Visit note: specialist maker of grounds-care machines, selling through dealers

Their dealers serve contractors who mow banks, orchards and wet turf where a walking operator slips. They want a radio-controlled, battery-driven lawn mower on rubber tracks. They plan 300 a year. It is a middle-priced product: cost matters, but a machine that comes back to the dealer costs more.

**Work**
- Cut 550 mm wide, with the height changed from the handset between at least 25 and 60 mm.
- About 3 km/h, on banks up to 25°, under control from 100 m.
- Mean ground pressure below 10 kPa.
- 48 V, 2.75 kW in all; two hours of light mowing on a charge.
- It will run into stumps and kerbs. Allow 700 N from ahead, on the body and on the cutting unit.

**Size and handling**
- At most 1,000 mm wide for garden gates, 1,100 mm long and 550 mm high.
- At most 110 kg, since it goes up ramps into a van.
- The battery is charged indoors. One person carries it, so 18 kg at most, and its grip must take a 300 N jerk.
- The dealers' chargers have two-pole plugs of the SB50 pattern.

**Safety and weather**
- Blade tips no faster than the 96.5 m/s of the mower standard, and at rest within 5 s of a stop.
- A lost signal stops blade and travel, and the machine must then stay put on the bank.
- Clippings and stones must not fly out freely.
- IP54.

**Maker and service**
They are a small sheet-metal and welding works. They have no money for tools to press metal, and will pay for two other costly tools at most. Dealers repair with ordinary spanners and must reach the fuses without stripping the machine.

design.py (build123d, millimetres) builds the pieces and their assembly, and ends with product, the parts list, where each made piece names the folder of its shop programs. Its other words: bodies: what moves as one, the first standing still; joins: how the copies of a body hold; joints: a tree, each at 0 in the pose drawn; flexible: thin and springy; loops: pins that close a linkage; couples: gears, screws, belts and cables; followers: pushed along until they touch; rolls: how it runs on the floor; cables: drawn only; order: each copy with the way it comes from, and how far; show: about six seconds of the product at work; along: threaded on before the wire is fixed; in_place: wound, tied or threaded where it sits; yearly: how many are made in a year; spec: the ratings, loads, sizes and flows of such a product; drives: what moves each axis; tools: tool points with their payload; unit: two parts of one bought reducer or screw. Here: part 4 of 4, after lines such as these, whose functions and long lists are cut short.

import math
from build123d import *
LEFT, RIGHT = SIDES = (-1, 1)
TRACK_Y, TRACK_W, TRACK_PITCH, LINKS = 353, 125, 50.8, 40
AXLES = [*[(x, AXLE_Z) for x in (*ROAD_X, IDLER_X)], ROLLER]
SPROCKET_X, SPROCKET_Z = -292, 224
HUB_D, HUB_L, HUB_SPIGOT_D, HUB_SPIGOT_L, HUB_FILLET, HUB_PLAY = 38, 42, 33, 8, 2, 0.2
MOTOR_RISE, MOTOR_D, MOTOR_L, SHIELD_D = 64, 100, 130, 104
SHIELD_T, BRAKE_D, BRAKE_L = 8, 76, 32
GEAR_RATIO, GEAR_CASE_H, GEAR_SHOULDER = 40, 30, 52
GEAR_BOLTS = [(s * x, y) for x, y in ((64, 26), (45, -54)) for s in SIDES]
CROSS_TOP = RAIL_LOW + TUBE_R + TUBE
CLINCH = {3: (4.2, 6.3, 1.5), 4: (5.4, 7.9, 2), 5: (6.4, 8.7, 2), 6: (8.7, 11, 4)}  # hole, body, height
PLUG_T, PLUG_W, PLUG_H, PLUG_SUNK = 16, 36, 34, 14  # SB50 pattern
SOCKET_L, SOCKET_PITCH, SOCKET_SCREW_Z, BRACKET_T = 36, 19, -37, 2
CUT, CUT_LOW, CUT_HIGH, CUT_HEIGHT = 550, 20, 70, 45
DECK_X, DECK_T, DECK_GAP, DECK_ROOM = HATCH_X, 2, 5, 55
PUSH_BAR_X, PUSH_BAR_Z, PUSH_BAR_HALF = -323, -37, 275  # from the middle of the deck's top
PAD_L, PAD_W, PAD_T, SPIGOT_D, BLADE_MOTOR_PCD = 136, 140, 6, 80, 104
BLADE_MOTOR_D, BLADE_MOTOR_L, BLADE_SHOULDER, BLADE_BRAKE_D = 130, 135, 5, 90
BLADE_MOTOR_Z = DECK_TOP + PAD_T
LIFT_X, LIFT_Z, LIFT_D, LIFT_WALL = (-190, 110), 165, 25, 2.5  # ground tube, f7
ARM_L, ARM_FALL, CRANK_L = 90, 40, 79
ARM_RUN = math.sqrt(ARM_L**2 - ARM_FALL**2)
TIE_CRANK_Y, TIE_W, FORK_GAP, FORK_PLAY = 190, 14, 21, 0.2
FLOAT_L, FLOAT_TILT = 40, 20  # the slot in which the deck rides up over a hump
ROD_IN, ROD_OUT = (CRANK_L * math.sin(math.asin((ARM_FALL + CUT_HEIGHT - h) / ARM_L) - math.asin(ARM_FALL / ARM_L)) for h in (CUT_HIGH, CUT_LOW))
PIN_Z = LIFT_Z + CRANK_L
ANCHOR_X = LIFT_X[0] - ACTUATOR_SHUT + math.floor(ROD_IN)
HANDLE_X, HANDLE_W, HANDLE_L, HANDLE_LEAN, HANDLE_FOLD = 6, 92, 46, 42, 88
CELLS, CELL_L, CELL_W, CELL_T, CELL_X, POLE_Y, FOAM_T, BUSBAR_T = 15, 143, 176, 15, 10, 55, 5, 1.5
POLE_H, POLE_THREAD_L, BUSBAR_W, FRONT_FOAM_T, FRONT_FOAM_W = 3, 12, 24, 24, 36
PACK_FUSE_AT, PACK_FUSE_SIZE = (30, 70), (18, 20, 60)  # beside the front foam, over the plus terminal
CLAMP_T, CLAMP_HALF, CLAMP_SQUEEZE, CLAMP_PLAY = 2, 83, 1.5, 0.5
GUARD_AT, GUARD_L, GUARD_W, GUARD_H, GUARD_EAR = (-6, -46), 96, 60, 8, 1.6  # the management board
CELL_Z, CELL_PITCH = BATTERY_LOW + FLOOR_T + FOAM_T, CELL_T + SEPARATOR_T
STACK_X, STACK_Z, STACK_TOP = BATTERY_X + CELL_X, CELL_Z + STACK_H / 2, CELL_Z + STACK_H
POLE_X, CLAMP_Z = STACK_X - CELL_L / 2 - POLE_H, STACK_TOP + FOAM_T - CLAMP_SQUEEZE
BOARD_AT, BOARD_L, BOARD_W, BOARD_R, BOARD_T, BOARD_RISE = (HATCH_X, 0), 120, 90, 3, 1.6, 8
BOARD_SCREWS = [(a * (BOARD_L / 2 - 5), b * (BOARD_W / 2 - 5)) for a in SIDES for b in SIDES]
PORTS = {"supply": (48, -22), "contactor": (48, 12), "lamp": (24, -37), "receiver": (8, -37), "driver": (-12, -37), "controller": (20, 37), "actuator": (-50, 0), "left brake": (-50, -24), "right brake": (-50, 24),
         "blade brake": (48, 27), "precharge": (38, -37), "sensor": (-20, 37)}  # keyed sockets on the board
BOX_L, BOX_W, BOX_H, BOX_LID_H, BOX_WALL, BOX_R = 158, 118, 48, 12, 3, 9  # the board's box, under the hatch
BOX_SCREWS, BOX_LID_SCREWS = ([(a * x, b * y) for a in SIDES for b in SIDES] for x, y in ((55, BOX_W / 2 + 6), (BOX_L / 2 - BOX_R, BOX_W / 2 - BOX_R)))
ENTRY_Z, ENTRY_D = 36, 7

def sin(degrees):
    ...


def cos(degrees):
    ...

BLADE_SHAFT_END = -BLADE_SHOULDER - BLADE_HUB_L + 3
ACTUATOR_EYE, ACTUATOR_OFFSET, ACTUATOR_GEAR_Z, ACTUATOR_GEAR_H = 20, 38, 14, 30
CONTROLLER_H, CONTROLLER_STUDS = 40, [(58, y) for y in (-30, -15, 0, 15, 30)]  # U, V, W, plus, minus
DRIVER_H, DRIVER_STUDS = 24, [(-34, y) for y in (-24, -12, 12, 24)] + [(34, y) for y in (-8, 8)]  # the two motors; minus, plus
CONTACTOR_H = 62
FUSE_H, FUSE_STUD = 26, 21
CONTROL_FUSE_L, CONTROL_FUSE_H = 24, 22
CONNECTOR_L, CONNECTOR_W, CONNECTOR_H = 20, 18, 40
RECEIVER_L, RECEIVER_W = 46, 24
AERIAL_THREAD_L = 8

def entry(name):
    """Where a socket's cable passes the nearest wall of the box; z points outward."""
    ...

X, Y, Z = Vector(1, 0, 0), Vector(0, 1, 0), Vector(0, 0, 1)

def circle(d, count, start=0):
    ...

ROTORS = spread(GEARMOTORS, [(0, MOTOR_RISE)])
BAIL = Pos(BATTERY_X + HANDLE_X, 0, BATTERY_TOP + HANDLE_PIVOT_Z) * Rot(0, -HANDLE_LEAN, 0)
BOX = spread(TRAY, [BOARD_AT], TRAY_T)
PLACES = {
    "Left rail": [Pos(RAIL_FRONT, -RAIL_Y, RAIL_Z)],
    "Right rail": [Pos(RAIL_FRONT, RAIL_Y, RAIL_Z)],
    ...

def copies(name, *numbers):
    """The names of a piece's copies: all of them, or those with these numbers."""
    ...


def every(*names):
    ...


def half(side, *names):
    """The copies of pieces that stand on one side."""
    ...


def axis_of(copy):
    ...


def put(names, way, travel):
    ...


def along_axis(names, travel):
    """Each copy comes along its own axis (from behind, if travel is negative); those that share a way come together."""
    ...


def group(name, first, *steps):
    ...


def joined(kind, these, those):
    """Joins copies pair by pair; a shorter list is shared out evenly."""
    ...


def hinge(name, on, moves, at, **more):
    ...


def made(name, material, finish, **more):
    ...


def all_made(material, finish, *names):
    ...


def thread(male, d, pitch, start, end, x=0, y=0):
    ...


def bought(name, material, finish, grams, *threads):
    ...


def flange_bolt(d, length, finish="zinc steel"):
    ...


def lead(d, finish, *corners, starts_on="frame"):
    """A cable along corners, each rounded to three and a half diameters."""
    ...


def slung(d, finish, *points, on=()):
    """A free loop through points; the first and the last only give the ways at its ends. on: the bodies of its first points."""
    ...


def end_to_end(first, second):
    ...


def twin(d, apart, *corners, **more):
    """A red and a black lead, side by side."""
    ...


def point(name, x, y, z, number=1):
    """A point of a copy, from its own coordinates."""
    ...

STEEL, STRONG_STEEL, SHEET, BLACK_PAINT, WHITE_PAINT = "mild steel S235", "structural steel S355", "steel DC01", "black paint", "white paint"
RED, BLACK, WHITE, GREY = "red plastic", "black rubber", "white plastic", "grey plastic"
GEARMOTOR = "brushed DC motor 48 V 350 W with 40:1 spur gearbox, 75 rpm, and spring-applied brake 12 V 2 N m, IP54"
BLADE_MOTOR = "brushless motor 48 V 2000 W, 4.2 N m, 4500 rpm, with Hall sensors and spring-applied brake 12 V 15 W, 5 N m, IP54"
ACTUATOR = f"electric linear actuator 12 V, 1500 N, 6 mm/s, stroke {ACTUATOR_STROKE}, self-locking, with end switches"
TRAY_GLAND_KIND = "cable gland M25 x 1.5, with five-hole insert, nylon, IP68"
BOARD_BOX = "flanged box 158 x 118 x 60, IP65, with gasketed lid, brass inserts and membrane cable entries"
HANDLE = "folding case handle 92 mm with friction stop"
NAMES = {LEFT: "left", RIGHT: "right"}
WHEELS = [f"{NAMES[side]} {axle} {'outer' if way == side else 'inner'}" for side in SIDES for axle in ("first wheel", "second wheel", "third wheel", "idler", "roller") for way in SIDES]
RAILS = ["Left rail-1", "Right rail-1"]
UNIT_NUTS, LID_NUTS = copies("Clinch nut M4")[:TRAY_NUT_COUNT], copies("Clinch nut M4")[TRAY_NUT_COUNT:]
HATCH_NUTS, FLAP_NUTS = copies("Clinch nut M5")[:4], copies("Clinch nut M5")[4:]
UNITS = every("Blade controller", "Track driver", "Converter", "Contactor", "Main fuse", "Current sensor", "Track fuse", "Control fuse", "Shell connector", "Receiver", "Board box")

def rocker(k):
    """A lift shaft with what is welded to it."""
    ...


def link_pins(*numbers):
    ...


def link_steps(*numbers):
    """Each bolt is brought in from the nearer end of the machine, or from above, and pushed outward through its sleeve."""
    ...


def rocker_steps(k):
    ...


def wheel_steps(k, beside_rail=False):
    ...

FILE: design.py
def axle_steps(k):
    """The rail stands behind a roller, so its inner wheel is lowered in before its axle."""
    side, roller = SIDES[k > len(AXLES)], k % len(AXLES) == 0
    outer, inner = (2 * k - 1, 2 * k)[::-side]
    first = [put(f"Axle-{k}", Y * side, 110), *wheel_steps(inner)]
    return [*(wheel_steps(inner, True) + first[:1] if roller else first), *wheel_steps(outer), *[put(f"{name}-{n}", axis_of(f"Wheel-{n}"), 20) for n in (inner, outer) for name in ("Axle washer", "Axle nut")]]


def drive_steps(side):
    k, way = 1 + (side > 0), Y * side
    return [
        group(f"tensioner {k}", [f"Tension screw-{k}"], put(f"Tension nut-{k}", -X, 55), put(f"Jam nut-{k}", -X, 35)), put(f"@tensioner {k}", way, 30),
        put(half(side, "Gear case", "End shield", "Travel motor", "Travel rotor", "Travel brake", "Output shaft"), way, 200), *[put(bolt, -way, 25) for bolt in half(side, "Gearmotor bolt")],
        *along_axis([f"Key-{k}"], 8),
        group(f"sprocket {k}", [f"Hub boss-{k}"], put(f"Hub disc-{k}", way, 12), put(f"Sprocket-{k}", -way, 40), put(half(side, "Sprocket bolt"), way, 35), put(half(side, "Sprocket washer"), -way, 30), put(half(side, "Sprocket nut"), -way, 30)),
        put(f"@sprocket {k}", way, 50), put(f"Hub washer-{k}", way, 10), put(f"Lock washer-{k}", way, 10), put(f"Hub screw, thread lock-{k}", way, 30)]


U, V, W, CONTROLLER_PLUS, CONTROLLER_MINUS = (point("Blade controller", x, y, CONTROLLER_H) for x, y in CONTROLLER_STUDS)
*MOTOR_STUDS, DRIVER_MINUS, DRIVER_PLUS = (point("Track driver", x, y, DRIVER_H) for x, y in DRIVER_STUDS)
FUSE_OUT, FUSE_IN, SENSOR_OUT, SENSOR_IN, TRACK_OUT, TRACK_IN = (point(name, s * FUSE_STUD, 0, FUSE_H + 2) for name in ("Main fuse", "Current sensor", "Track fuse") for s in SIDES)
CONTROL_OUT, CONTROL_IN = (point("Control fuse", s * CONTROL_FUSE_L / 2, 0, CONTROL_FUSE_H - 4) for s in SIDES)
CONTACTOR_OUT, CONTACTOR_IN = (point("Contactor", 0, s * 12, CONTACTOR_H) for s in SIDES)
MOTOR_GLAND, TRAY_GLAND = point("Blade motor", 0, BLADE_MOTOR_D / 2 + 12, BLADE_MOTOR_L - 8), point("Tray gland", 0, 0, 0)


def battery_leads():
    """Two sleeved leads loop under the handle to the plug; inside, the plus passes through the pack fuse and the minus through the management board."""
    loops = ([(236, 10, 451), (262, -3, 443), (297, -7, 436), (326, 32, 437), (322, 88, 438), (292, 138, 434)], [(234, 46, 451), (258, 28, 443), (288, 18, 436), (311, 52, 438), (304, 98, 438), (282, 128, 430)])
    leads = [slung(9, WHITE, point("Gland", -3, 2, 10, k), point("Gland", 0, 0, 21, k), *loop, point("Battery plug", 0, y, PLUG_H - 4), point("Battery plug", 0, y, 0)) for k, loop, y in zip((1, 2), loops, (8, -8))]
    plus, minus = (point("Gland", 0, 0, 0, k) for k in (1, 2))
    cell_minus, cell_plus = (point("Terminal bolt", 0, 0, 4, k) for k in (1, 2))
    board_in, board_out, meter_out = (point("Management board", x, y, 4.5) for x, y in ((8 - GUARD_L / 2, 16), (-10, GUARD_W / 2), (30, GUARD_W / 2)))
    sense, beside = point("Management board", 8 - GUARD_L / 2, -18, 4.5), POLE_Y + BUSBAR_W / 2 + 1.5
    looms = [lead(3, WHITE, sense + Y * (3 * s), *([(POLE_X + 16, sense.Y + 3 * s, sense.Z + 7), (POLE_X + 16, beside, sense.Z + 7)] if s == RIGHT else []), (POLE_X - 4, s * beside, sense.Z + 3), (POLE_X - 2, s * beside, CELL_Z + CELL_PITCH * (3 + s) / 2))
             for s in SIDES]  # sense wires and thermistor; a core ends at each busbar
    meter, level = point("Charge meter", 0, 0, -13), CLAMP_Z + CLAMP_T + 3.5
    fuse_in, fuse_out = (point("Pack fuse", 0, 0, s * PACK_FUSE_SIZE[2] / 2) for s in SIDES)
    return [*leads, *looms, lead(6, RED, cell_plus, (fuse_in.X, fuse_in.Y, cell_plus.Z), fuse_in), lead(6, RED, fuse_out, (fuse_out.X, fuse_out.Y, STACK_TOP - 20), plus - Z * 15, plus),
            lead(6, BLACK, cell_minus, (cell_minus.X - 2, board_in.Y, board_in.Z), board_in),
            lead(6, BLACK, board_out, (board_out.X, minus.Y, level), (minus.X, minus.Y, level), minus + Z * 5),
            *twin(1.5, (3, -3, 0), meter_out, (meter_out.X, 0, level), (meter.X, 0, level), meter)]


def from_board(name, out):
    """The corners of a cable from so far outside the board's box, through its entry and down to its socket."""
    way = BOX[0] * entry(name).location
    return [(way * Pos(0, 0, out)).position, point("Board box", *PORTS[name], ENTRY_Z), point("Control board", *PORTS[name], BOARD_T)]


def power_leads():
    plus, minus = (point("Battery socket", 0, y, -PLUG_SUNK - SOCKET_L) for y in (8, -8))
    drop, lug = axis_of("Battery socket-1") * -46, Z * 2
    converter, low_volts = [point("Converter", -37, s * 8, 12) for s in SIDES], point("Converter", 9, 26, 8)
    plug_top, plug_in, plug_out = (point("Shell connector", *spot) for spot in ((-3, 0, CONNECTOR_H), (CONNECTOR_L / 2, 1, CONTROL_FUSE_H - 4), (CONNECTOR_L / 2, -4, 8)))
    tabs, live, switched, over = point("Power button", 0, 0, -37), CONTACTOR_IN + lug, CONTACTOR_OUT + lug, CONTACTOR_IN.Z + 10
    between, feed, bus = (FUSE_OUT.Y + SENSOR_OUT.Y) / 2, *([corner + X * (s * 1.3) for corner in from_board("precharge", out)] for s, out in zip(SIDES, (14, 8)))
    return [
        lead(7, RED, plus, plus + drop, (170, FUSE_IN.Y, (plus + drop).Z), (170, FUSE_IN.Y, FUSE_IN.Z), FUSE_IN),
        lead(7, BLACK, minus, minus + drop, (186, SENSOR_IN.Y, (minus + drop).Z), (186, SENSOR_IN.Y, SENSOR_IN.Z), SENSOR_IN),
        lead(7, RED, FUSE_OUT, (FUSE_OUT.X + 6, between, live.Z), (live.X, between, live.Z), live),
        lead(7, RED, switched, switched + (22, 24, 0), (switched.X + 22, CONTROLLER_PLUS.Y, CONTROLLER_PLUS.Z + 2), CONTROLLER_PLUS + lug),
        lead(7, BLACK, SENSOR_OUT, (-12, SENSOR_OUT.Y + 6, 374), (-12, CONTROLLER_MINUS.Y, 374), (30, CONTROLLER_MINUS.Y, 368), CONTROLLER_MINUS + lug),
        lead(5, RED, switched, (switched.X, TRACK_IN.Y, switched.Z - 10), TRACK_IN),
        lead(5, RED, TRACK_OUT, TRACK_OUT - X * 14, DRIVER_PLUS + (14, 0, 2), DRIVER_PLUS + lug),
        lead(5, BLACK, SENSOR_OUT, (SENSOR_OUT.X - 4, 70, over), (100, 70, over), (100, DRIVER_MINUS.Y - 4, over), (36, DRIVER_MINUS.Y - 4, DRIVER_MINUS.Z + 2), DRIVER_MINUS + lug),
        lead(2.5, RED, live, live + (12, 26, -10), (live.X + 30, live.Y + 26, CONTROL_IN.Z), (live.X + 30, CONTROL_IN.Y, CONTROL_IN.Z), CONTROL_IN),
        lead(2.5, RED, CONTROL_OUT, plug_in),
        *twin(2.5, Y * 4, plug_top, plug_top + Z * 44, (140, tabs.Y, plug_top.Z + 34), tabs + drop * 0.6 - X * 30, tabs + drop * 0.6, tabs),
        lead(2.5, RED, plug_out, plug_out + X * 10, (plug_out.X + 10, converter[1].Y, converter[1].Z), converter[1]),
        lead(2.5, BLACK, DRIVER_MINUS + lug, DRIVER_MINUS + (16, -16, 2), (30, converter[0].Y, converter[0].Z), converter[0]),
        *twin(2.5, (2.5, 2.5, 0), low_volts, low_volts + Y * 50, *from_board("supply", 16)),
        lead(2, RED, CONTROL_OUT, (feed[0].X, CONTROL_OUT.Y + 6, feed[0].Z), *feed), lead(2, RED, TRACK_IN, TRACK_IN + (-6, 10, 8), *bus),
    ]


def motor_leads():
    leads = []
    for side, studs in zip(SIDES, (MOTOR_STUDS[:2], MOTOR_STUDS[2:])):
        can, brake = (Vector(SPROCKET_X + d / 2, side * y, SPROCKET_Z + MOTOR_RISE) for d, y in ((MOTOR_D, 170), (BRAKE_D, 128)))
        for s, stud, finish in zip(SIDES, studs, (RED, BLACK)):
            turn = Vector(-135 + s * side * 3, stud.Y, stud.Z + 2)
            leads.append(lead(4, finish, can + Y * (s * 3), can + (40, s * 3, 0), *([turn] if side == LEFT else [(turn.X, can.Y + s * 3, turn.Z), turn]), stud + Z * 2))
        leads += twin(2, Y * 2.5, brake, brake + X * 40, *from_board(f"{NAMES[side]} brake", 90))
    tail = point("Actuator motor", -ACTUATOR_OFFSET, 0, ACTUATOR_GEAR_Z + ACTUATOR_GEAR_H + 58)
    leads += twin(2.5, Y * 3, tail, tail + X * 50, *from_board("actuator", 90), starts_on="actuator")
    hall, brake = point("Blade controller", 47, -22, CONTROLLER_H - 6), point("Blade brake", 0, -BLADE_BRAKE_D / 2, -BRAKE_L / 2)
    (u, v), *holes = circle(9.6, 5, 234)
    bore = TRAY_GLAND + (u, v, 0)
    leads.append(end_to_end(slung(3.5, BLACK, brake - Y, brake, brake + (12, 50, -8), (66, 128, 250), bore + (-8, 0, -38), bore - Z * 10, bore, on=("deck", "deck")),
                            lead(3.5, BLACK, bore, bore + Z * 50, (106, 64, bore.Z + 50), *from_board("blade brake", 14))))
    for (u, v), d, finish, end in zip(holes, (5, 5, 5, 3.5), ("yellow plastic", "green plastic", "blue plastic", GREY), (U, V, W, hall)):
        bore, start = TRAY_GLAND + (u, v, 0), MOTOR_GLAND - (v, 0, u)
        crest = (bore + end) / 2
        leads.append(end_to_end(slung(d, finish, start - Y, start, start + (16, 46 + v, -10), (74 + u / 3, bore.Y, 224 - u), bore + (-8, 0, -54 - u / 2), bore - Z * 10, bore, on=("deck", "deck")),
                                slung(d, finish, bore, bore + Z * 31, (crest.X, crest.Y, bore.Z + 66 + u), end + Z * 2, end)))
    return leads


def signal_leads():
    coil, lamp, radio, sensor = point("Contactor", -22.9, 7, ENTRY_Z), point("Lamp", 0, 0, -18), point("Receiver", RECEIVER_L / 2, 8, 8), point("Current sensor", -31, -8, 10)
    driver, controller = point("Track driver", 41, 24, 8), point("Blade controller", 47, -36, ENTRY_Z)
    plug_top, plug_side = point("Shell connector", 4, 0, CONNECTOR_H), point("Shell connector", 6, CONNECTOR_W / 2, ENTRY_Z)
    front, rear = (point("Receiver", s * RECEIVER_L / 2, -8, 8) for s in SIDES)
    nose, tail = (point("Aerial", 0, 0, AERIAL_THREAD_L, k) for k in (1, 2))
    servo = [radio, radio + X * 20, (13, -150, 356), (13, -90, 356), *from_board("receiver", 17)]
    return [
        *twin(2, Y * 2.5, coil, *from_board("contactor", 0)[1:]),
        *twin(1.5, Y * 2, lamp, lamp - axis_of("Lamp-1") * 30, (180, -170, 330), (130, -160, plug_top.Z + 26), plug_top + Z * 26, plug_top),
        *twin(1.5, X * 2, plug_side, *from_board("lamp", 14)),
        *twin(1.5, Vector(1, 1, 1) * 2.2, *servo), lead(1.5, WHITE, *servo),
        lead(3, GREY, driver, driver + X * 11, *from_board("driver", 22)),
        lead(3, GREY, sensor, sensor - X * 12, *from_board("sensor", 19)),
        lead(3.5, GREY, controller, *from_board("controller", 0)[1:]),
        lead(2.5, BLACK, front, (-120, front.Y, front.Z), (-125, nose.Y, CROSS_TOP + 12), (nose.X, nose.Y, CROSS_TOP + 3), nose),
        lead(2.5, BLACK, rear, (175, rear.Y, rear.Z), (185, rear.Y, CROSS_TOP + 12), (tail.X, tail.Y, CROSS_TOP + 3), tail),
    ]


product = {
    "name": "Tracked remote lawn mower",
    "yearly": 300,
    "pieces": {
        **all_made(STEEL, BLACK_PAINT, "Left rail", "Right rail", "Rail cap", "Cross member", "Rear member", "Aerial tab", "Outrigger", "Motor plate", "Shell tab", "Anchor lug",
                   "Bumper arm", "Bumper bar", "Bumper end", "Hub disc", "Hub boss", "Lift arm", "Tie crank", "Actuator crank", "Pivot plate", "Tie rod", "Motor pad", "Deck rib", "Skid shoe", "Short standoff", "Long standoff"),
        **all_made(STRONG_STEEL, BLACK_PAINT, "Track beam", "Axle plate", "Roller post", "Lift shaft", "Deck runner", "Push bar"),
        **made("Tail stay", STEEL, WHITE_PAINT),
        **all_made(SHEET, BLACK_PAINT, "Battery cradle", "Deck", "Flap strip", "Cell clamp", "Battery floor", "Battery wall", "Battery keeper", "Battery lid"),
        **all_made(SHEET, WHITE_PAINT, "Shell top", "Shoulder", "Cheek", "Side wall", "Socket bracket", "Left cover", "Right cover"),
        **all_made("steel C45", "zinc steel", "Axle", "Axle spacer", "Blade hub", "Link sleeve"),
        **all_made("rubber EPDM", "black rubber", "Flap", "Cradle pad"),
        **all_made("foam", "dark grey plastic", "End foam", "Side foam", "Front foam"),
        **all_made("PC V0", "black plastic", "Separator", "Terminal cover"),
        **made("Wheel", "PP-GF30", "black plastic"),
        **made("Sprocket", "PA6-GF30", "black plastic"),
        **made("Blade", "alloy steel 42CrMo4", BLACK_PAINT),
        **made("Hub washer", STEEL, "zinc steel"),
        **made("Spindle washer", STRONG_STEEL, "zinc steel"),
        **made("Hatch", "stainless steel 304", "stainless steel"),
        **made("Tray", "aluminium 5052-H32", "aluminium"),
        **made("Busbar", "copper", "tin-plated copper"),
        **made("Control board", "FR4", "green plastic"),
        "Track": bought("endless rubber track belt 125 x 50.8 x 40, chevron tread, wound cord", "rubber", "black rubber", 5000),
        "Gear case": bought(GEARMOTOR, "aluminium", BLACK_PAINT, 930, *[thread(False, 8, 1.25, 0, 18, x, y) for x, y in GEAR_BOLTS]),
        "Output shaft": bought(GEARMOTOR, "steel", "steel", 750, thread(False, 8, 1.25, GEAR_SHOULDER + HUB_L - 2, GEAR_SHOULDER + HUB_L - 24)),
        "End shield": bought(GEARMOTOR, "aluminium", "aluminium", 170),
        "Travel motor": bought(GEARMOTOR, "steel", BLACK_PAINT, 1500),
        "Travel rotor": bought(GEARMOTOR, "steel", "steel", 1100),
        "Travel brake": bought(GEARMOTOR, "steel", BLACK_PAINT, 550),
        "Blade motor": bought(BLADE_MOTOR, "aluminium", BLACK_PAINT, 3000, *[thread(False, 8, 1.25, 0, 18, x, y) for x, y in circle(BLADE_MOTOR_PCD, 4, 45)]),
        "Blade rotor": bought(BLADE_MOTOR, "steel", "steel", 1900, thread(False, 10, 1.5, BLADE_SHAFT_END, BLADE_SHAFT_END + 26)),
        "Blade brake": bought(BLADE_MOTOR, "steel", BLACK_PAINT, 800),
        "Actuator housing": bought(ACTUATOR, "aluminium", "aluminium", 400),
        "Actuator motor": bought(ACTUATOR, "steel", BLACK_PAINT, 273),

        "Actuator rod": bought(ACTUATOR, "stainless steel", "stainless steel", 217),
        "Cell": bought("prismatic LiFePO4 cell 3.2 V 40 Ah, 80 A, with M5 terminals", "aluminium", "blue plastic", 800,
                       *[{"male": False, "d": 5, "pitch": 0.8, "from": [-CELL_L / 2 - POLE_H, s * POLE_Y, 0], "to": [POLE_THREAD_L - CELL_L / 2 - POLE_H, s * POLE_Y, 0]} for s in SIDES]),
        "Management board": bought("BMS protection module 15S 48 V 80 A, with thermistor and balancing", "aluminium", "red paint", 90),
        "Pack fuse": bought("bolt-down fuse 100 A 70 V, breaking 2.5 kA, in a closed in-line holder", "PA6-GF30", "black plastic", 30),
        "Cell strap": {**bought("polyester strap 12 x 0.6, tensioned and friction welded", "PET", "green plastic", 8), "flexible": True},
        "Battery screw": bought("wing screw M6 x 40, DIN 316, zinc steel, with nylon patch", "malleable iron and steel 4.6", "zinc steel", 18.7, thread(True, 6, 1, 0, -40)),
        "Charge meter": bought("snap-in battery charge meter 48 V with LCD and panel gasket", "ABS", "dark grey plastic", 20),
        "Handle plate": bought(HANDLE, "stainless steel", "chrome", 70),
        "Handle bail": bought(HANDLE, "stainless steel", "chrome", 35),
        "Handle grip": bought(HANDLE, "PVC", "black plastic", 8),
        "Gland": bought("brass cable gland M16 x 1.5", "brass", "chrome", 22, thread(True, 16, 1.5, 0, -6)),
        "Gland nut": bought("thin panel nut M16x1.5, hexagon 19, 2.8 thick, brass", "brass", "chrome", 3, thread(False, 16, 1.5, 0, 2.8)),
        "Battery plug": bought("two-pole battery plug 80 A, SB50 pattern, with pull handle", "PC", "light grey plastic", 55),
        "Battery socket": bought("two-pole battery socket 80 A, SB50 pattern", "PC", "light grey plastic", 40),
        "Blade controller": bought("brushless motor controller 48 V 60 A with Hall inputs and electric braking, potted, IP65", "aluminium", "aluminium", 650),
        "Track driver": bought("two-channel brushed motor driver 48 V, 2 x 25 A, with radio pulse inputs, potted, IP65", "aluminium", BLACK_PAINT, 350),
        "Converter": bought("DC-DC converter 48 V to 12 V 10 A with input fuse, potted", "aluminium", "aluminium", 250),
        "Contactor": bought("DC contactor 48 V 100 A, coil 12 V 6 W", "PA6-GF30", "black plastic", 220),
        "Main fuse": bought("bolt-down fuse 80 A 58 V in its holder", "PA6-GF30", "black plastic", 70),
        "Track fuse": bought("bolt-down fuse 60 A 58 V in its holder", "PA6-GF30", "black plastic", 70),
        "Control fuse": bought("blade fuse 5 A 58 V in a capped holder with screw eye", "PVC", "black plastic", 10),
        "Current sensor": bought("Hall current sensor 150 A, supply 5 V, with two studs, potted", "PA6-GF30", "black plastic", 70),
        "Shell connector": bought("four-pole latching plug and socket 13 A, IP67, with screw foot", "PA6-GF30", "grey plastic", 20),
        "Board box": bought(BOARD_BOX, "PP", "light grey plastic", 130, *[thread(False, 3, 0.5, BOARD_RISE, BOARD_RISE - 6, x, y) for x, y in BOARD_SCREWS], *[thread(False, 4, 0.7, BOX_H, BOX_H - 10, x, y) for x, y in BOX_LID_SCREWS]),
        "Box lid": bought(BOARD_BOX, "PP", "light grey plastic", 65),
        "Receiver": bought("radio receiver 2.4 GHz 5 V, ten channels, serial output, with fail-safe and two aerial sockets, potted", "ABS", "black plastic", 15),
        "Aerial": bought("rubber stub aerial 2.4 GHz, 50 long, for a panel, with coaxial lead", "TPE", "black rubber", 10, thread(True, 6, 0.75, 0, AERIAL_THREAD_L)),
        "Aerial nut": bought("thin panel nut M6x0.75, hexagon 8, 2 thick, brass", "brass", "chrome", 0.5, thread(False, 6, 0.75, 0, 2)),
        "Power button": bought("panel emergency-stop button 22 mm, red mushroom head 40 mm, latching, twist to release, break contact 5 A, IP65", "PC", RED, 45, thread(True, 22, 1, 0, -16)),
        "Button nut": bought("thin panel nut M22x1, hexagon 25, 3 thick, brass", "brass", "chrome", 4, thread(False, 22, 1, 0, 3)),
        "Lamp": bought("panel indicator lamp 8 mm, LED, 12 V DC", "brass", "yellow plastic", 4, thread(True, 8, 0.75, 0, -12)),
        "Lamp nut": bought("thin panel nut M8x0.75, hexagon 10, 2 thick, brass", "brass", "chrome", 0.6, thread(False, 8, 0.75, 0, 2)),
        "Tray gland": bought(TRAY_GLAND_KIND, "PA6", "light grey plastic", 19, thread(True, 25, 1.5, 0, -9)),
        "Tray gland nut": bought(TRAY_GLAND_KIND, "PA6", "light grey plastic", 2.8, thread(False, 25, 1.5, 0, 6)),
        "Inner ring": bought("ball bearing 6202-2RS, 15 x 35 x 11", "bearing steel", "steel", 13),
        "Outer ring": bought("ball bearing 6202-2RS, 15 x 35 x 11", "bearing steel", "black rubber", 32),
        "Circlip": bought("bore circlip DIN 472 35 x 1.5, groove 37 x 1.6", "spring steel", "blackened spring steel", 3.3),
        "Pivot bush": bought("flanged composite bush 25 x 28 x 11.5, flange 35", "mild steel strip with sintered bronze and PTFE lining", "tin-plated steel", 14.7),
        "Shaft plug": bought("tube end plug or cap, plug for tube dia. 25 x 1-2.5", "polyethylene", "black plastic", 2.9),
        "Link bush": bought("flanged composite bush 15 x 17 x 9, flange 23", "mild steel strip with sintered bronze and PTFE lining", "tin-plated steel", 4.8),
        "Link nut": bought("serrated flange nut M8, class 8, zinc plated, DIN 6923", "steel, class 8", "zinc steel", 7.9, thread(False, 8, 1.25, 0, 8)),
        "Actuator pin": bought("clevis pin ISO2341 B 6 x 35, 1.6 mm cross hole, zinc-plated", "free-cutting steel", "zinc steel", 8.9),
        "Split pin": {**bought("opened split pin ISO1234 1.6 x 12, in 6 mm pin, zinc-plated steel", "mild steel", "zinc steel", 0.19), "flexible": True},
        "Key": bought("parallel key DIN6885 A 6 x 6 x 32, steel C45", "steel C45", "steel", 8.7),
        "Axle washer": bought("small washer ISO 7092 M12, 20 x 2, zinc steel", "mild steel", "zinc steel", 2.9),
        "Lock washer": bought("spring lock washer M8, DIN 127 B, 8.1 x 14.8 x 2", "spring steel", "zinc steel", 1.8),
        "Rivet nut M8": bought("blind rivet nut M8, flat head, sheet 0.5-3, steel", "zinc steel", "zinc steel", 6.7, thread(False, 8, 1.25, -8.5, -16.5)),
        "Rivet nut M6": bought("blind rivet nut M6, flat head, sheet 0.5-3, steel", "zinc steel", "zinc steel", 4.3, thread(False, 6, 1, -7.5, -14)),
        "Accessory bolt": flange_bolt(8, 20, "blackened steel"),
        "Gearmotor bolt": flange_bolt(8, 20),
        "Blade motor bolt": flange_bolt(8, 20),
        "Pivot bolt": flange_bolt(8, 30),
        "Link bolt": flange_bolt(8, 30),
        "Blade bolt": flange_bolt(8, 16),
        "Terminal bolt": flange_bolt(5, 10),
        "Tray bolt": flange_bolt(6, 20),
        "Shell bolt": flange_bolt(6, 12),
        "Sprocket bolt": {"bought": "ISO4017 M12x30", "finish": "blackened steel"},  # 25 N m only, since it clamps nylon; it drives in shear
        # Liquid thread lock would crack the socket's polycarbonate and the receiver's ABS, so their screws come with a nylon patch.
        **{name: {"bought": size, "finish": "stainless steel"} for name, size in {
            "Hub screw, thread lock": "ISO4762 M8x25", "Hatch screw, thread lock": "ISO4762 M5x8", "Flap screw, thread lock": "ISO4762 M5x10", "Socket screw, nylon patch": "ISO4762 M3x20", "Cover bolt, thread lock": "ISO4017 M8x16",
            "Cover washer": "ISO7089 M8", "Lid screw, thread lock": "ISO7045 M4x6", "Handle screw, thread lock": "ISO7045 M4x6"}.items()},
        **{name: {"bought": size} for name, size in {
            "Axle nut": "ISO7040 M12", "Sprocket nut": "ISO7040 M12", "Sprocket washer": "ISO7089 M12", "Tension screw": "ISO4017 M10x100", "Tension nut": "ISO4032 M10", "Jam nut": "ISO4035 M10", "Actuator washer": "ISO7089 M6",
            "Spindle bolt, thread lock": "ISO4017 M10x30", "Unit screw, thread lock": "ISO7045 M4x8", "Receiver screw, nylon patch": "ISO7045 M4x8", "Box screw": "ISO7045 M4x20", "Board screw, thread lock": "ISO7045 M3x6", "Board standoff": "STANDOFF M3x8",
            **{f"Clinch nut M{d}": f"CLINCH M{d}" for d in CLINCH}}.items()},
    },
    "bodies": {
        "frame": RAILS,
        **{f"{NAMES[side]} sprocket": half(side, "Output shaft", "Hub boss", "Hub disc", "Sprocket", "Sprocket bolt", "Sprocket washer", "Sprocket nut", "Hub washer", "Lock washer", "Hub screw, thread lock") + [f"Key-{1 + (side > 0)}"] for side in SIDES},
        **{f"{NAMES[side]} rotor": half(side, "Travel rotor") for side in SIDES},
        **{name: [f"{piece}-{k}" for piece in ("Wheel", "Outer ring", "Circlip")] for k, name in enumerate(WHEELS, 1)},
        "front rocker": rocker(1) + copies("Link bush", 1, 2) + copies("Shaft plug", 1, 2) + link_pins(5),
        "rear rocker": rocker(2) + copies("Link bush", 3, 4) + copies("Shaft plug", 3, 4) + link_pins(6),
        "tie rod": ["Tie rod-1", *copies("Link bush", 5, 6)],
        "actuator": every("Actuator housing", "Actuator motor"),
        "actuator rod": copies("Actuator rod"),
        "float pin": ["Actuator pin-2", "Actuator washer-2", "Split pin-2"],
        "deck": every("Deck", "Motor pad", "Deck runner", "Deck rib", "Push bar", "Skid shoe", "Flap", "Flap strip", "Flap screw, thread lock", "Blade motor", "Blade brake", "Blade motor bolt") + FLAP_NUTS + link_pins(1, 2, 3, 4),
        "handle": every("Handle bail", "Handle grip"),
        "blade": every("Blade rotor", "Blade hub", "Blade", "Blade bolt", "Spindle washer", "Spindle bolt, thread lock") + ["Key-3"],
    },
    "joins": [
        # MIG fillets on frame, hubs, rockers and deck; the beads are left off
        *[[member, rail, "weld"] for member in every("Cross member", "Rear member") for rail in RAILS],
        *joined("weld", copies("Rail cap"), RAILS * 2), *joined("weld", copies("Outrigger"), RAILS), *joined("weld", copies("Outrigger"), copies("Track beam")),
        *joined("weld", every("Axle plate", "Roller post"), copies("Track beam") * 2), *joined("weld", copies("Motor plate"), RAILS), *joined("weld", copies("Shell tab"), RAILS),
        *joined("weld", copies("Short standoff"), copies("Track beam")), *joined("weld", copies("Long standoff"), copies("Axle plate")),
        *joined("weld", copies("Anchor lug"), ["Cross member-1"]), *joined("weld", ["Battery cradle-1"], ["Cross member-3", "Rear member-1"]), *joined("weld", copies("Aerial tab"), ["Cross member-1", "Rear member-1"]),
        *joined("weld", copies("Bumper arm"), copies("Rail cap", 1, 2)), *joined("weld", every("Bumper arm", "Bumper end"), ["Bumper bar-1"]),
        *joined("weld", copies("Hub disc"), copies("Hub boss")),
        *[pair for k in (1, 2) for pair in joined("weld", rocker(k)[1:], rocker(k)[:1])],
        *joined("weld", every("Motor pad", "Deck runner", "Deck rib"), ["Deck-1"]), *[[rib, other, "weld"] for rib in copies("Deck rib") for other in every("Motor pad", "Deck runner")],
        *joined("weld", every("Deck runner", "Skid shoe"), ["Push bar-1"]),
        # TIG on shell and battery case; outside seams are ground flush
        *joined("weld", every("Shoulder", "Side wall", "Tail stay", "Socket bracket"), ["Shell top-1"]), *joined("weld", copies("Side wall"), ["Tail stay-1"]),
        *joined("weld", copies("Cheek"), copies("Shoulder")), *joined("weld", copies("Cheek"), ["Shell top-1"]),
        *joined("weld", copies("Battery wall"), ["Battery floor-1"]), [*copies("Battery wall"), "weld"], ["Battery keeper-1", "Battery wall-1", "weld"],
        *joined("press", copies("Outer ring"), copies("Wheel")), *joined("snap", copies("Circlip"), copies("Wheel")),
        *joined("press", copies("Shaft plug"), copies("Lift shaft")), *joined("press", copies("Pivot bush"), copies("Pivot plate")), *joined("press", copies("Link bush"), copies("Lift arm") + ["Tie rod-1"] * 2),
        *joined("crimp", copies("Rivet nut M8")[:8], RAILS), *joined("crimp", copies("Rivet nut M8")[8:], RAILS), *joined("crimp", copies("Rivet nut M6"), copies("Cross member", 2, 3)),
        *joined("press", UNIT_NUTS, ["Tray-1"]), *joined("press", copies("Board standoff"), ["Cell clamp-1"]),
        *joined("press", LID_NUTS, ["Battery lid-1"]), *joined("press", HATCH_NUTS, ["Shell top-1"]), *joined("press", FLAP_NUTS, ["Deck-1"]),
        *joined("press", copies("Clinch nut M6")[:4], copies("Side wall")), ["Clinch nut M6-5", "Battery keeper-1", "press"], *joined("press", copies("Clinch nut M3"), ["Socket bracket-1"]),
        ["Charge meter-1", "Battery lid-1", "snap"],
        ["Battery plug-1", "Battery socket-1", "press"],  # held by the leaf springs of its contacts
        # Foams, separators, pack fuse and pad have adhesive backs; the side foams are pushed down beside the cells, and fixed with a bead of silicone
        *joined("glue", every("End foam", "Side foam", "Front foam"), ["Battery floor-1", "Cell clamp-1", *copies("Battery wall", 2, 1, 1), "Cell-8"]),
        *joined("glue", copies("Separator"), copies("Cell")[:-1]), ["Terminal cover-1", "Front foam-1", "glue"], ["Pack fuse-1", "Cell-5", "glue"],
        *[[strap, cell, "tie"] for strap in copies("Cell strap") for cell in copies("Cell", 1, CELLS)],
        ["Cradle pad-1", "Battery cradle-1", "glue"],
        ["Battery floor-1", "Cradle pad-1", "rests"],  # with the wing screw undone, the battery lifts out by its handle
    ],
    "joints": [
        *[hinge(f"{NAMES[side]} track", "frame", f"{NAMES[side]} sprocket", (SPROCKET_X, side * TRACK_Y, SPROCKET_Z)) for side in SIDES],
        *[hinge(f"{NAMES[side]} rotor", "frame", f"{NAMES[side]} rotor", place.position) for side, place in zip(SIDES, ROTORS)],
        *[hinge(name, "frame", name, place.position) for name, place in zip(WHEELS, PLACES["Inner ring"])],
        hinge("actuator swing", "frame", "actuator", (ANCHOR_X, 0, PIN_Z)),
        {"name": "lift", "type": "slide", "on": "actuator", "moves": "actuator rod", "at": [LIFT_X[0], 0, PIN_Z], "axis": [1, 0, 0], "range": [round(ROD_IN, 1), round(ROD_OUT, 1)]},
        *[hinge(name, "frame", name, (x, 0, LIFT_Z)) for name, x in zip(("front rocker", "rear rocker"), LIFT_X)],
        hinge("deck swing", "front rocker", "deck", (LIFT_X[0] + ARM_RUN, 0, LIFT_Z - ARM_FALL)),
        {"name": "float", "type": "turn-slide", "on": "front rocker", "moves": "float pin", "at": [LIFT_X[0], 0, PIN_Z], "axis": [cos(FLOAT_TILT), 0, sin(FLOAT_TILT)], "about": [0, 1, 0], "range": [0, FLOAT_L]},
        hinge("tie swing", "front rocker", "tie rod", (LIFT_X[0], TIE_CRANK_Y, PIN_Z)),
        hinge("blade", "deck", "blade", (DECK_X, 0, BLADE_MOTOR_Z), axis=[0, 0, 1]),
        hinge("handle", "frame", "handle", BAIL.position, range=[HANDLE_LEAN - HANDLE_FOLD, HANDLE_LEAN], holds_by=["Handle plate-1", "Handle bail-1"]),  # it lies flat only with the leads drawn aside
        # Each idler also slides in its slot to tension the track, and is then clamped; that setting is no joint here
    ],
    "loops": [
        {"between": ["actuator rod", "float pin"], "at": [LIFT_X[0], 0, PIN_Z], "axis": [0, 1, 0]},
        {"between": ["tie rod", "rear rocker"], "at": [LIFT_X[1], TIE_CRANK_Y, PIN_Z], "axis": [0, 1, 0]},
        {"between": ["deck", "rear rocker"], "at": [LIFT_X[1] + ARM_RUN, 0, LIFT_Z - ARM_FALL], "axis": [0, 1, 0]},
    ],
    "followers": [{"joint": "float.slide", "between": ["Actuator pin-2", "Actuator crank-1"], "toward": -1}],  # the deck's weight holds the pin in the end of its slot
    "couples": [
        *[{"follows": f"{NAMES[side]} rotor", "drive": f"{NAMES[side]} track", "ratio": GEAR_RATIO, "between": half(side, "Travel rotor", "Output shaft"), "unit": True} for side in SIDES],
        *[{"follows": name, "drive": f"{NAMES[side]} track", "between": [wheel, *half(side, "Sprocket")], "belt": half(side, "Track")[0]}
          for side in SIDES for name, wheel in zip(WHEELS, copies("Wheel")) if wheel in half(side, "Wheel")],
    ],
    "drives": [
        *[{"joint": f"{NAMES[side]} track", "by": half(side, "Travel motor", "Travel rotor"), "rated": 35, "peak": 90, "speed": 450, "brake": True} for side in SIDES],
        {"joint": "lift", "by": ["Actuator housing-1", "Actuator rod-1"], "rated": 1500, "peak": 1500, "speed": 6, "brake": True},  # its screw locks itself
        {"joint": "blade", "by": ["Blade motor-1", "Blade rotor-1"], "rated": 4.2, "peak": 6, "speed": 27000, "brake": True},  # the controller is set to 3300 rpm, 95 m/s at the tips; the brake alone stops it in 2.4 s
    ],
    "tools": [{"on": "Blade-1", "at": [DECK_X, 0, CUT_HEIGHT], "payload_kg": 0}],
    "rolls": {"along": [-1, 0, 0], "wheels": [["left track", "Sprocket-1"], ["right track", "Sprocket-2"]]},
    # 48 V, 80 A: cells, pack fuse (100 A) and management board, white leads, plug, main fuse, contactor, blade controller (60 A), and back through the current sensor; 10 mm2. The charger takes the same plug.
    # The board reads the sensor and holds the sum of all drives under 75 A: it slows the tracks first, which also unloads the blade, and then the blade.
    # 48 V, 60 A: from the contactor through the track fuse to the track driver (2 x 25 A at peak); 6 mm2.
    # 48 V, 1.6 A: precharge, from the control fuse through a 100 V MOSFET and 33 ohms on the board to the far side of the contactor, which closes once the board reads 90 % there; if that side is live beforehand, the contactor has welded and nothing starts.
    # 12 V, 10 A: converter, fed through the control fuse (5 A), the shell connector and the power button; to the control board. 5 V, 0.2 A: on the board, for its controller, the receiver and the sensor.
    # Travel motors: track driver, 2.5 mm2 pairs. Their brakes (12 V, 1 A each) and the blade's (1.25 A): board, 0.5 mm2 pairs; they close without power.
    # Blade motor: blade controller, three phases of 6 mm2 and a five-core Hall cable, slung for the deck's travel. Actuator (5 A): two relays on the board, 1 mm2 pair.
    # Contactor coil and lamp: board, 0.5 mm2 pairs. Receiver: board, three-core servo lead. Sensor, driver and controller: board, grey signal cables. Aerials: receiver, coaxial leads. The tilt switch is on the board.
    # Stop: on the handset's stop switch, a lost signal or a tilt, the board releases the lift's relays, drops all three brakes, brakes the blade electrically too, and then drops the contactor.
    # The power button, a pulled plug, a fuse or the management board cuts the 12 V that holds them all, and the springs brake blade and tracks.
    # Twisted free, the button only wakes the board; blade and travel wait for a new start from the handset.
    # The shell goes on unwired: the socket's two leads are then bolted to fuse and sensor, and the connector is plugged, through the hatch.
    # The leads end in ring lugs under rubber boots, or in keyed plugs; these are left off
    "cables": [*battery_leads(), *power_leads(), *motor_leads(), *signal_leads()],
    "order": [
        {"put": ["Left rail-1"]}, put(every("Cross member", "Rear member"), Z, 60), put("Right rail-1", Y, 20), *along_axis(copies("Rail cap"), 10),
        put(every("Outrigger", "Aerial tab"), -Z, 20), *[put(half(side, "Track beam"), Y * side, 20) for side in SIDES], put(copies("Axle plate"), -Z, 20), put(copies("Roller post"), Z, 20),
        *along_axis(every("Motor plate", "Short standoff", "Long standoff"), 20), put(every("Shell tab", "Anchor lug"), Z, 50), put("Battery cradle-1", Z, 90),
        put(copies("Bumper arm"), -X, 20), put("Bumper bar-1", -X, 20), *[put(half(side, "Bumper end"), Y * side, 20) for side in SIDES],
        *along_axis(every("Rivet nut M8", "Rivet nut M6"), 20), put(copies("Accessory bolt"), Z, 25), put("Cradle pad-1", Z, 110), put(copies("Aerial"), -Z, 12), put(copies("Aerial nut"), Z, 10),
        *drive_steps(LEFT), *drive_steps(RIGHT), *[step for k in range(1, len(PLACES["Axle"]) + 1) for step in axle_steps(k)],
        *rocker_steps(1), *rocker_steps(2), *along_axis(copies("Pivot bolt"), 33),
        group("tie rod", ["Tie rod-1"], *along_axis(copies("Link bush", 5, 6), 12)), put("@tie rod", Z, 40), *link_steps(5, 6),
        put(every("Actuator housing", "Actuator motor", "Actuator rod"), Z, 60), *along_axis(copies("Actuator pin"), 45), *along_axis(copies("Actuator washer"), 10), {"put": copies("Split pin"), "in_place": "opened"},
        group("deck", ["Deck-1"], put(every("Motor pad", "Deck runner"), Z, 70), put(copies("Deck rib"), Z, 40), put("Push bar-1", Y, 2 * PUSH_BAR_HALF), put(copies("Skid shoe"), -Z, 30),
              *along_axis(FLAP_NUTS, 10), *along_axis(copies("Flap"), 10), *along_axis(copies("Flap strip"), 10), *along_axis(copies("Flap screw, thread lock"), 15),
              put(every("Blade motor", "Blade rotor", "Blade brake"), Z, 90), put(copies("Blade motor bolt"), -Z, 70), *along_axis(["Key-3"], 8), put("Blade hub-1", -Z, 50), put("Blade-1", -Z, 15),
              put([*copies("Blade bolt"), "Spindle washer-1"], -Z, 20), put("Spindle bolt, thread lock-1", -Z, 35)),
        put("@deck", -Z, 200), *link_steps(1, 2, 3, 4),
        {"put": ["Track-1"], "in_place": "wound"}, {"put": ["Track-2"], "in_place": "wound"},  # with its idler drawn in, each endless belt is hooked over the wheels and wound on by turning the sprocket
        group("electrics", ["Tray-1"], put(UNIT_NUTS, -Z, 12), put("Tray gland-1", Z, 12), put("Tray gland nut-1", -Z, 10), put(UNITS, Z, 20), put(every("Unit screw, thread lock", "Receiver screw, nylon patch"), Z, 12),
              put("Control board-1", Z, BOX_H), put(copies("Board screw, thread lock")[:4], Z, BOX_H), put("Box lid-1", Z, 10), put(copies("Box screw"), Z, 25)),
        put("@electrics", Z, 100), put(copies("Tray bolt"), Z, 20),
        group("shell", ["Shell top-1"], *along_axis(HATCH_NUTS, 10),
              *[step for k in (1, 2) for step in (group(f"wall {k}", [f"Side wall-{k}"], *along_axis(copies("Clinch nut M6", 2 * k - 1, 2 * k), 10)), put(f"@wall {k}", -Z, 20))],
              put("Tail stay-1", -Z, 80), *along_axis(["Shoulder-2"], 10), *along_axis(["Shoulder-1"], -10), *along_axis(["Cheek-2"], 10), *along_axis(["Cheek-1"], -10),
              group("bracket", ["Socket bracket-1"], *along_axis(copies("Clinch nut M3"), 10)), put("@bracket", -axis_of("Battery socket-1"), 10),
              *along_axis(["Battery socket-1"], -10), *along_axis(copies("Socket screw, nylon patch"), 22), *along_axis(every("Power button", "Lamp"), 40), *along_axis(every("Button nut", "Lamp nut"), 40)),
        put("@shell", Z, 200), *along_axis(copies("Shell bolt"), 15), put("Hatch-1", Z, 10), put(copies("Hatch screw, thread lock"), Z, 15),
        *along_axis(every("Left cover", "Right cover"), 30), *along_axis(copies("Cover washer"), 5), *along_axis(copies("Cover bolt, thread lock"), 20),
        group("battery", ["Battery floor-1"], put("Battery wall-1", Y, 20), put("Battery wall-2", -Y, 20),
              group("keeper", ["Battery keeper-1"], *along_axis(["Clinch nut M6-5"], 10)), put("@keeper", X, 10), put("End foam-1", Z, 270),
              group("cells", ["Cell-1"], *[put(layer, Z, 10) for pair in zip(copies("Separator"), copies("Cell")[1:]) for layer in pair], {"put": copies("Cell strap"), "in_place": "tied"},
                    put(copies("Busbar"), -X, 10), put(copies("Terminal bolt"), -X, 12), put(every("Pack fuse", "Front foam"), -X, 20), put("Terminal cover-1", -X, 10)),
              {"put": ["@cells"], "path": [[FOAM_T / 2, 0, 0], [0, 0, 270]]}, put(copies("Side foam"), Z, 270),  # the stack is lowered by its straps, clear of all four walls
              group("clamp", ["Cell clamp-1"], put(copies("Board standoff"), -Z, 12), put("End foam-2", -Z, 10), put("Management board-1", Z, 30), put(copies("Board screw, thread lock")[4:], Z, 30)), put("@clamp", Z, 40),
              group("lid", ["Battery lid-1"], *along_axis(LID_NUTS, 10), put(every("Charge meter", "Gland"), Z, 20), put(copies("Gland nut"), -Z, 10), put(every("Handle plate", "Handle bail", "Handle grip"), Z, 10), put(copies("Handle screw, thread lock"), Z, 8)),
              put("@lid", Z, 30), *along_axis(copies("Lid screw, thread lock"), 10)),
        put("@battery", Z, 260), *along_axis(["Battery screw-1"], 42), *along_axis(["Battery plug-1"], 35),
    ],
    "show": [
        {"move": {"lift": round(ROD_IN, 1)}, "seconds": 1},
        {"move": {"lift": 20, "blade": -720}, "seconds": 1.5},
        {"move": {"roll": 700, "blade": -3600}, "seconds": 2.5, "steady": True},
        {"move": {"lift": 0, "blade": -3960}, "seconds": 1},
    ],
    "spec": {"size": [980, 880, None], "grams": 96000, "volts": 48, "watts": 2750, "ip": 54, "run_hours": 2,
             "loads": [{"on": "Bumper bar-1", "newtons": 700, "way": [1, 0, 0]},  # all that the tracks can push before they slip
                       {"on": "Push bar-1", "newtons": 700, "way": [1, 0, 0]},
                       {"on": "Handle grip-1", "newtons": 300, "way": [0, 0, 1]}]},  # the battery, lifted with a jerk
}
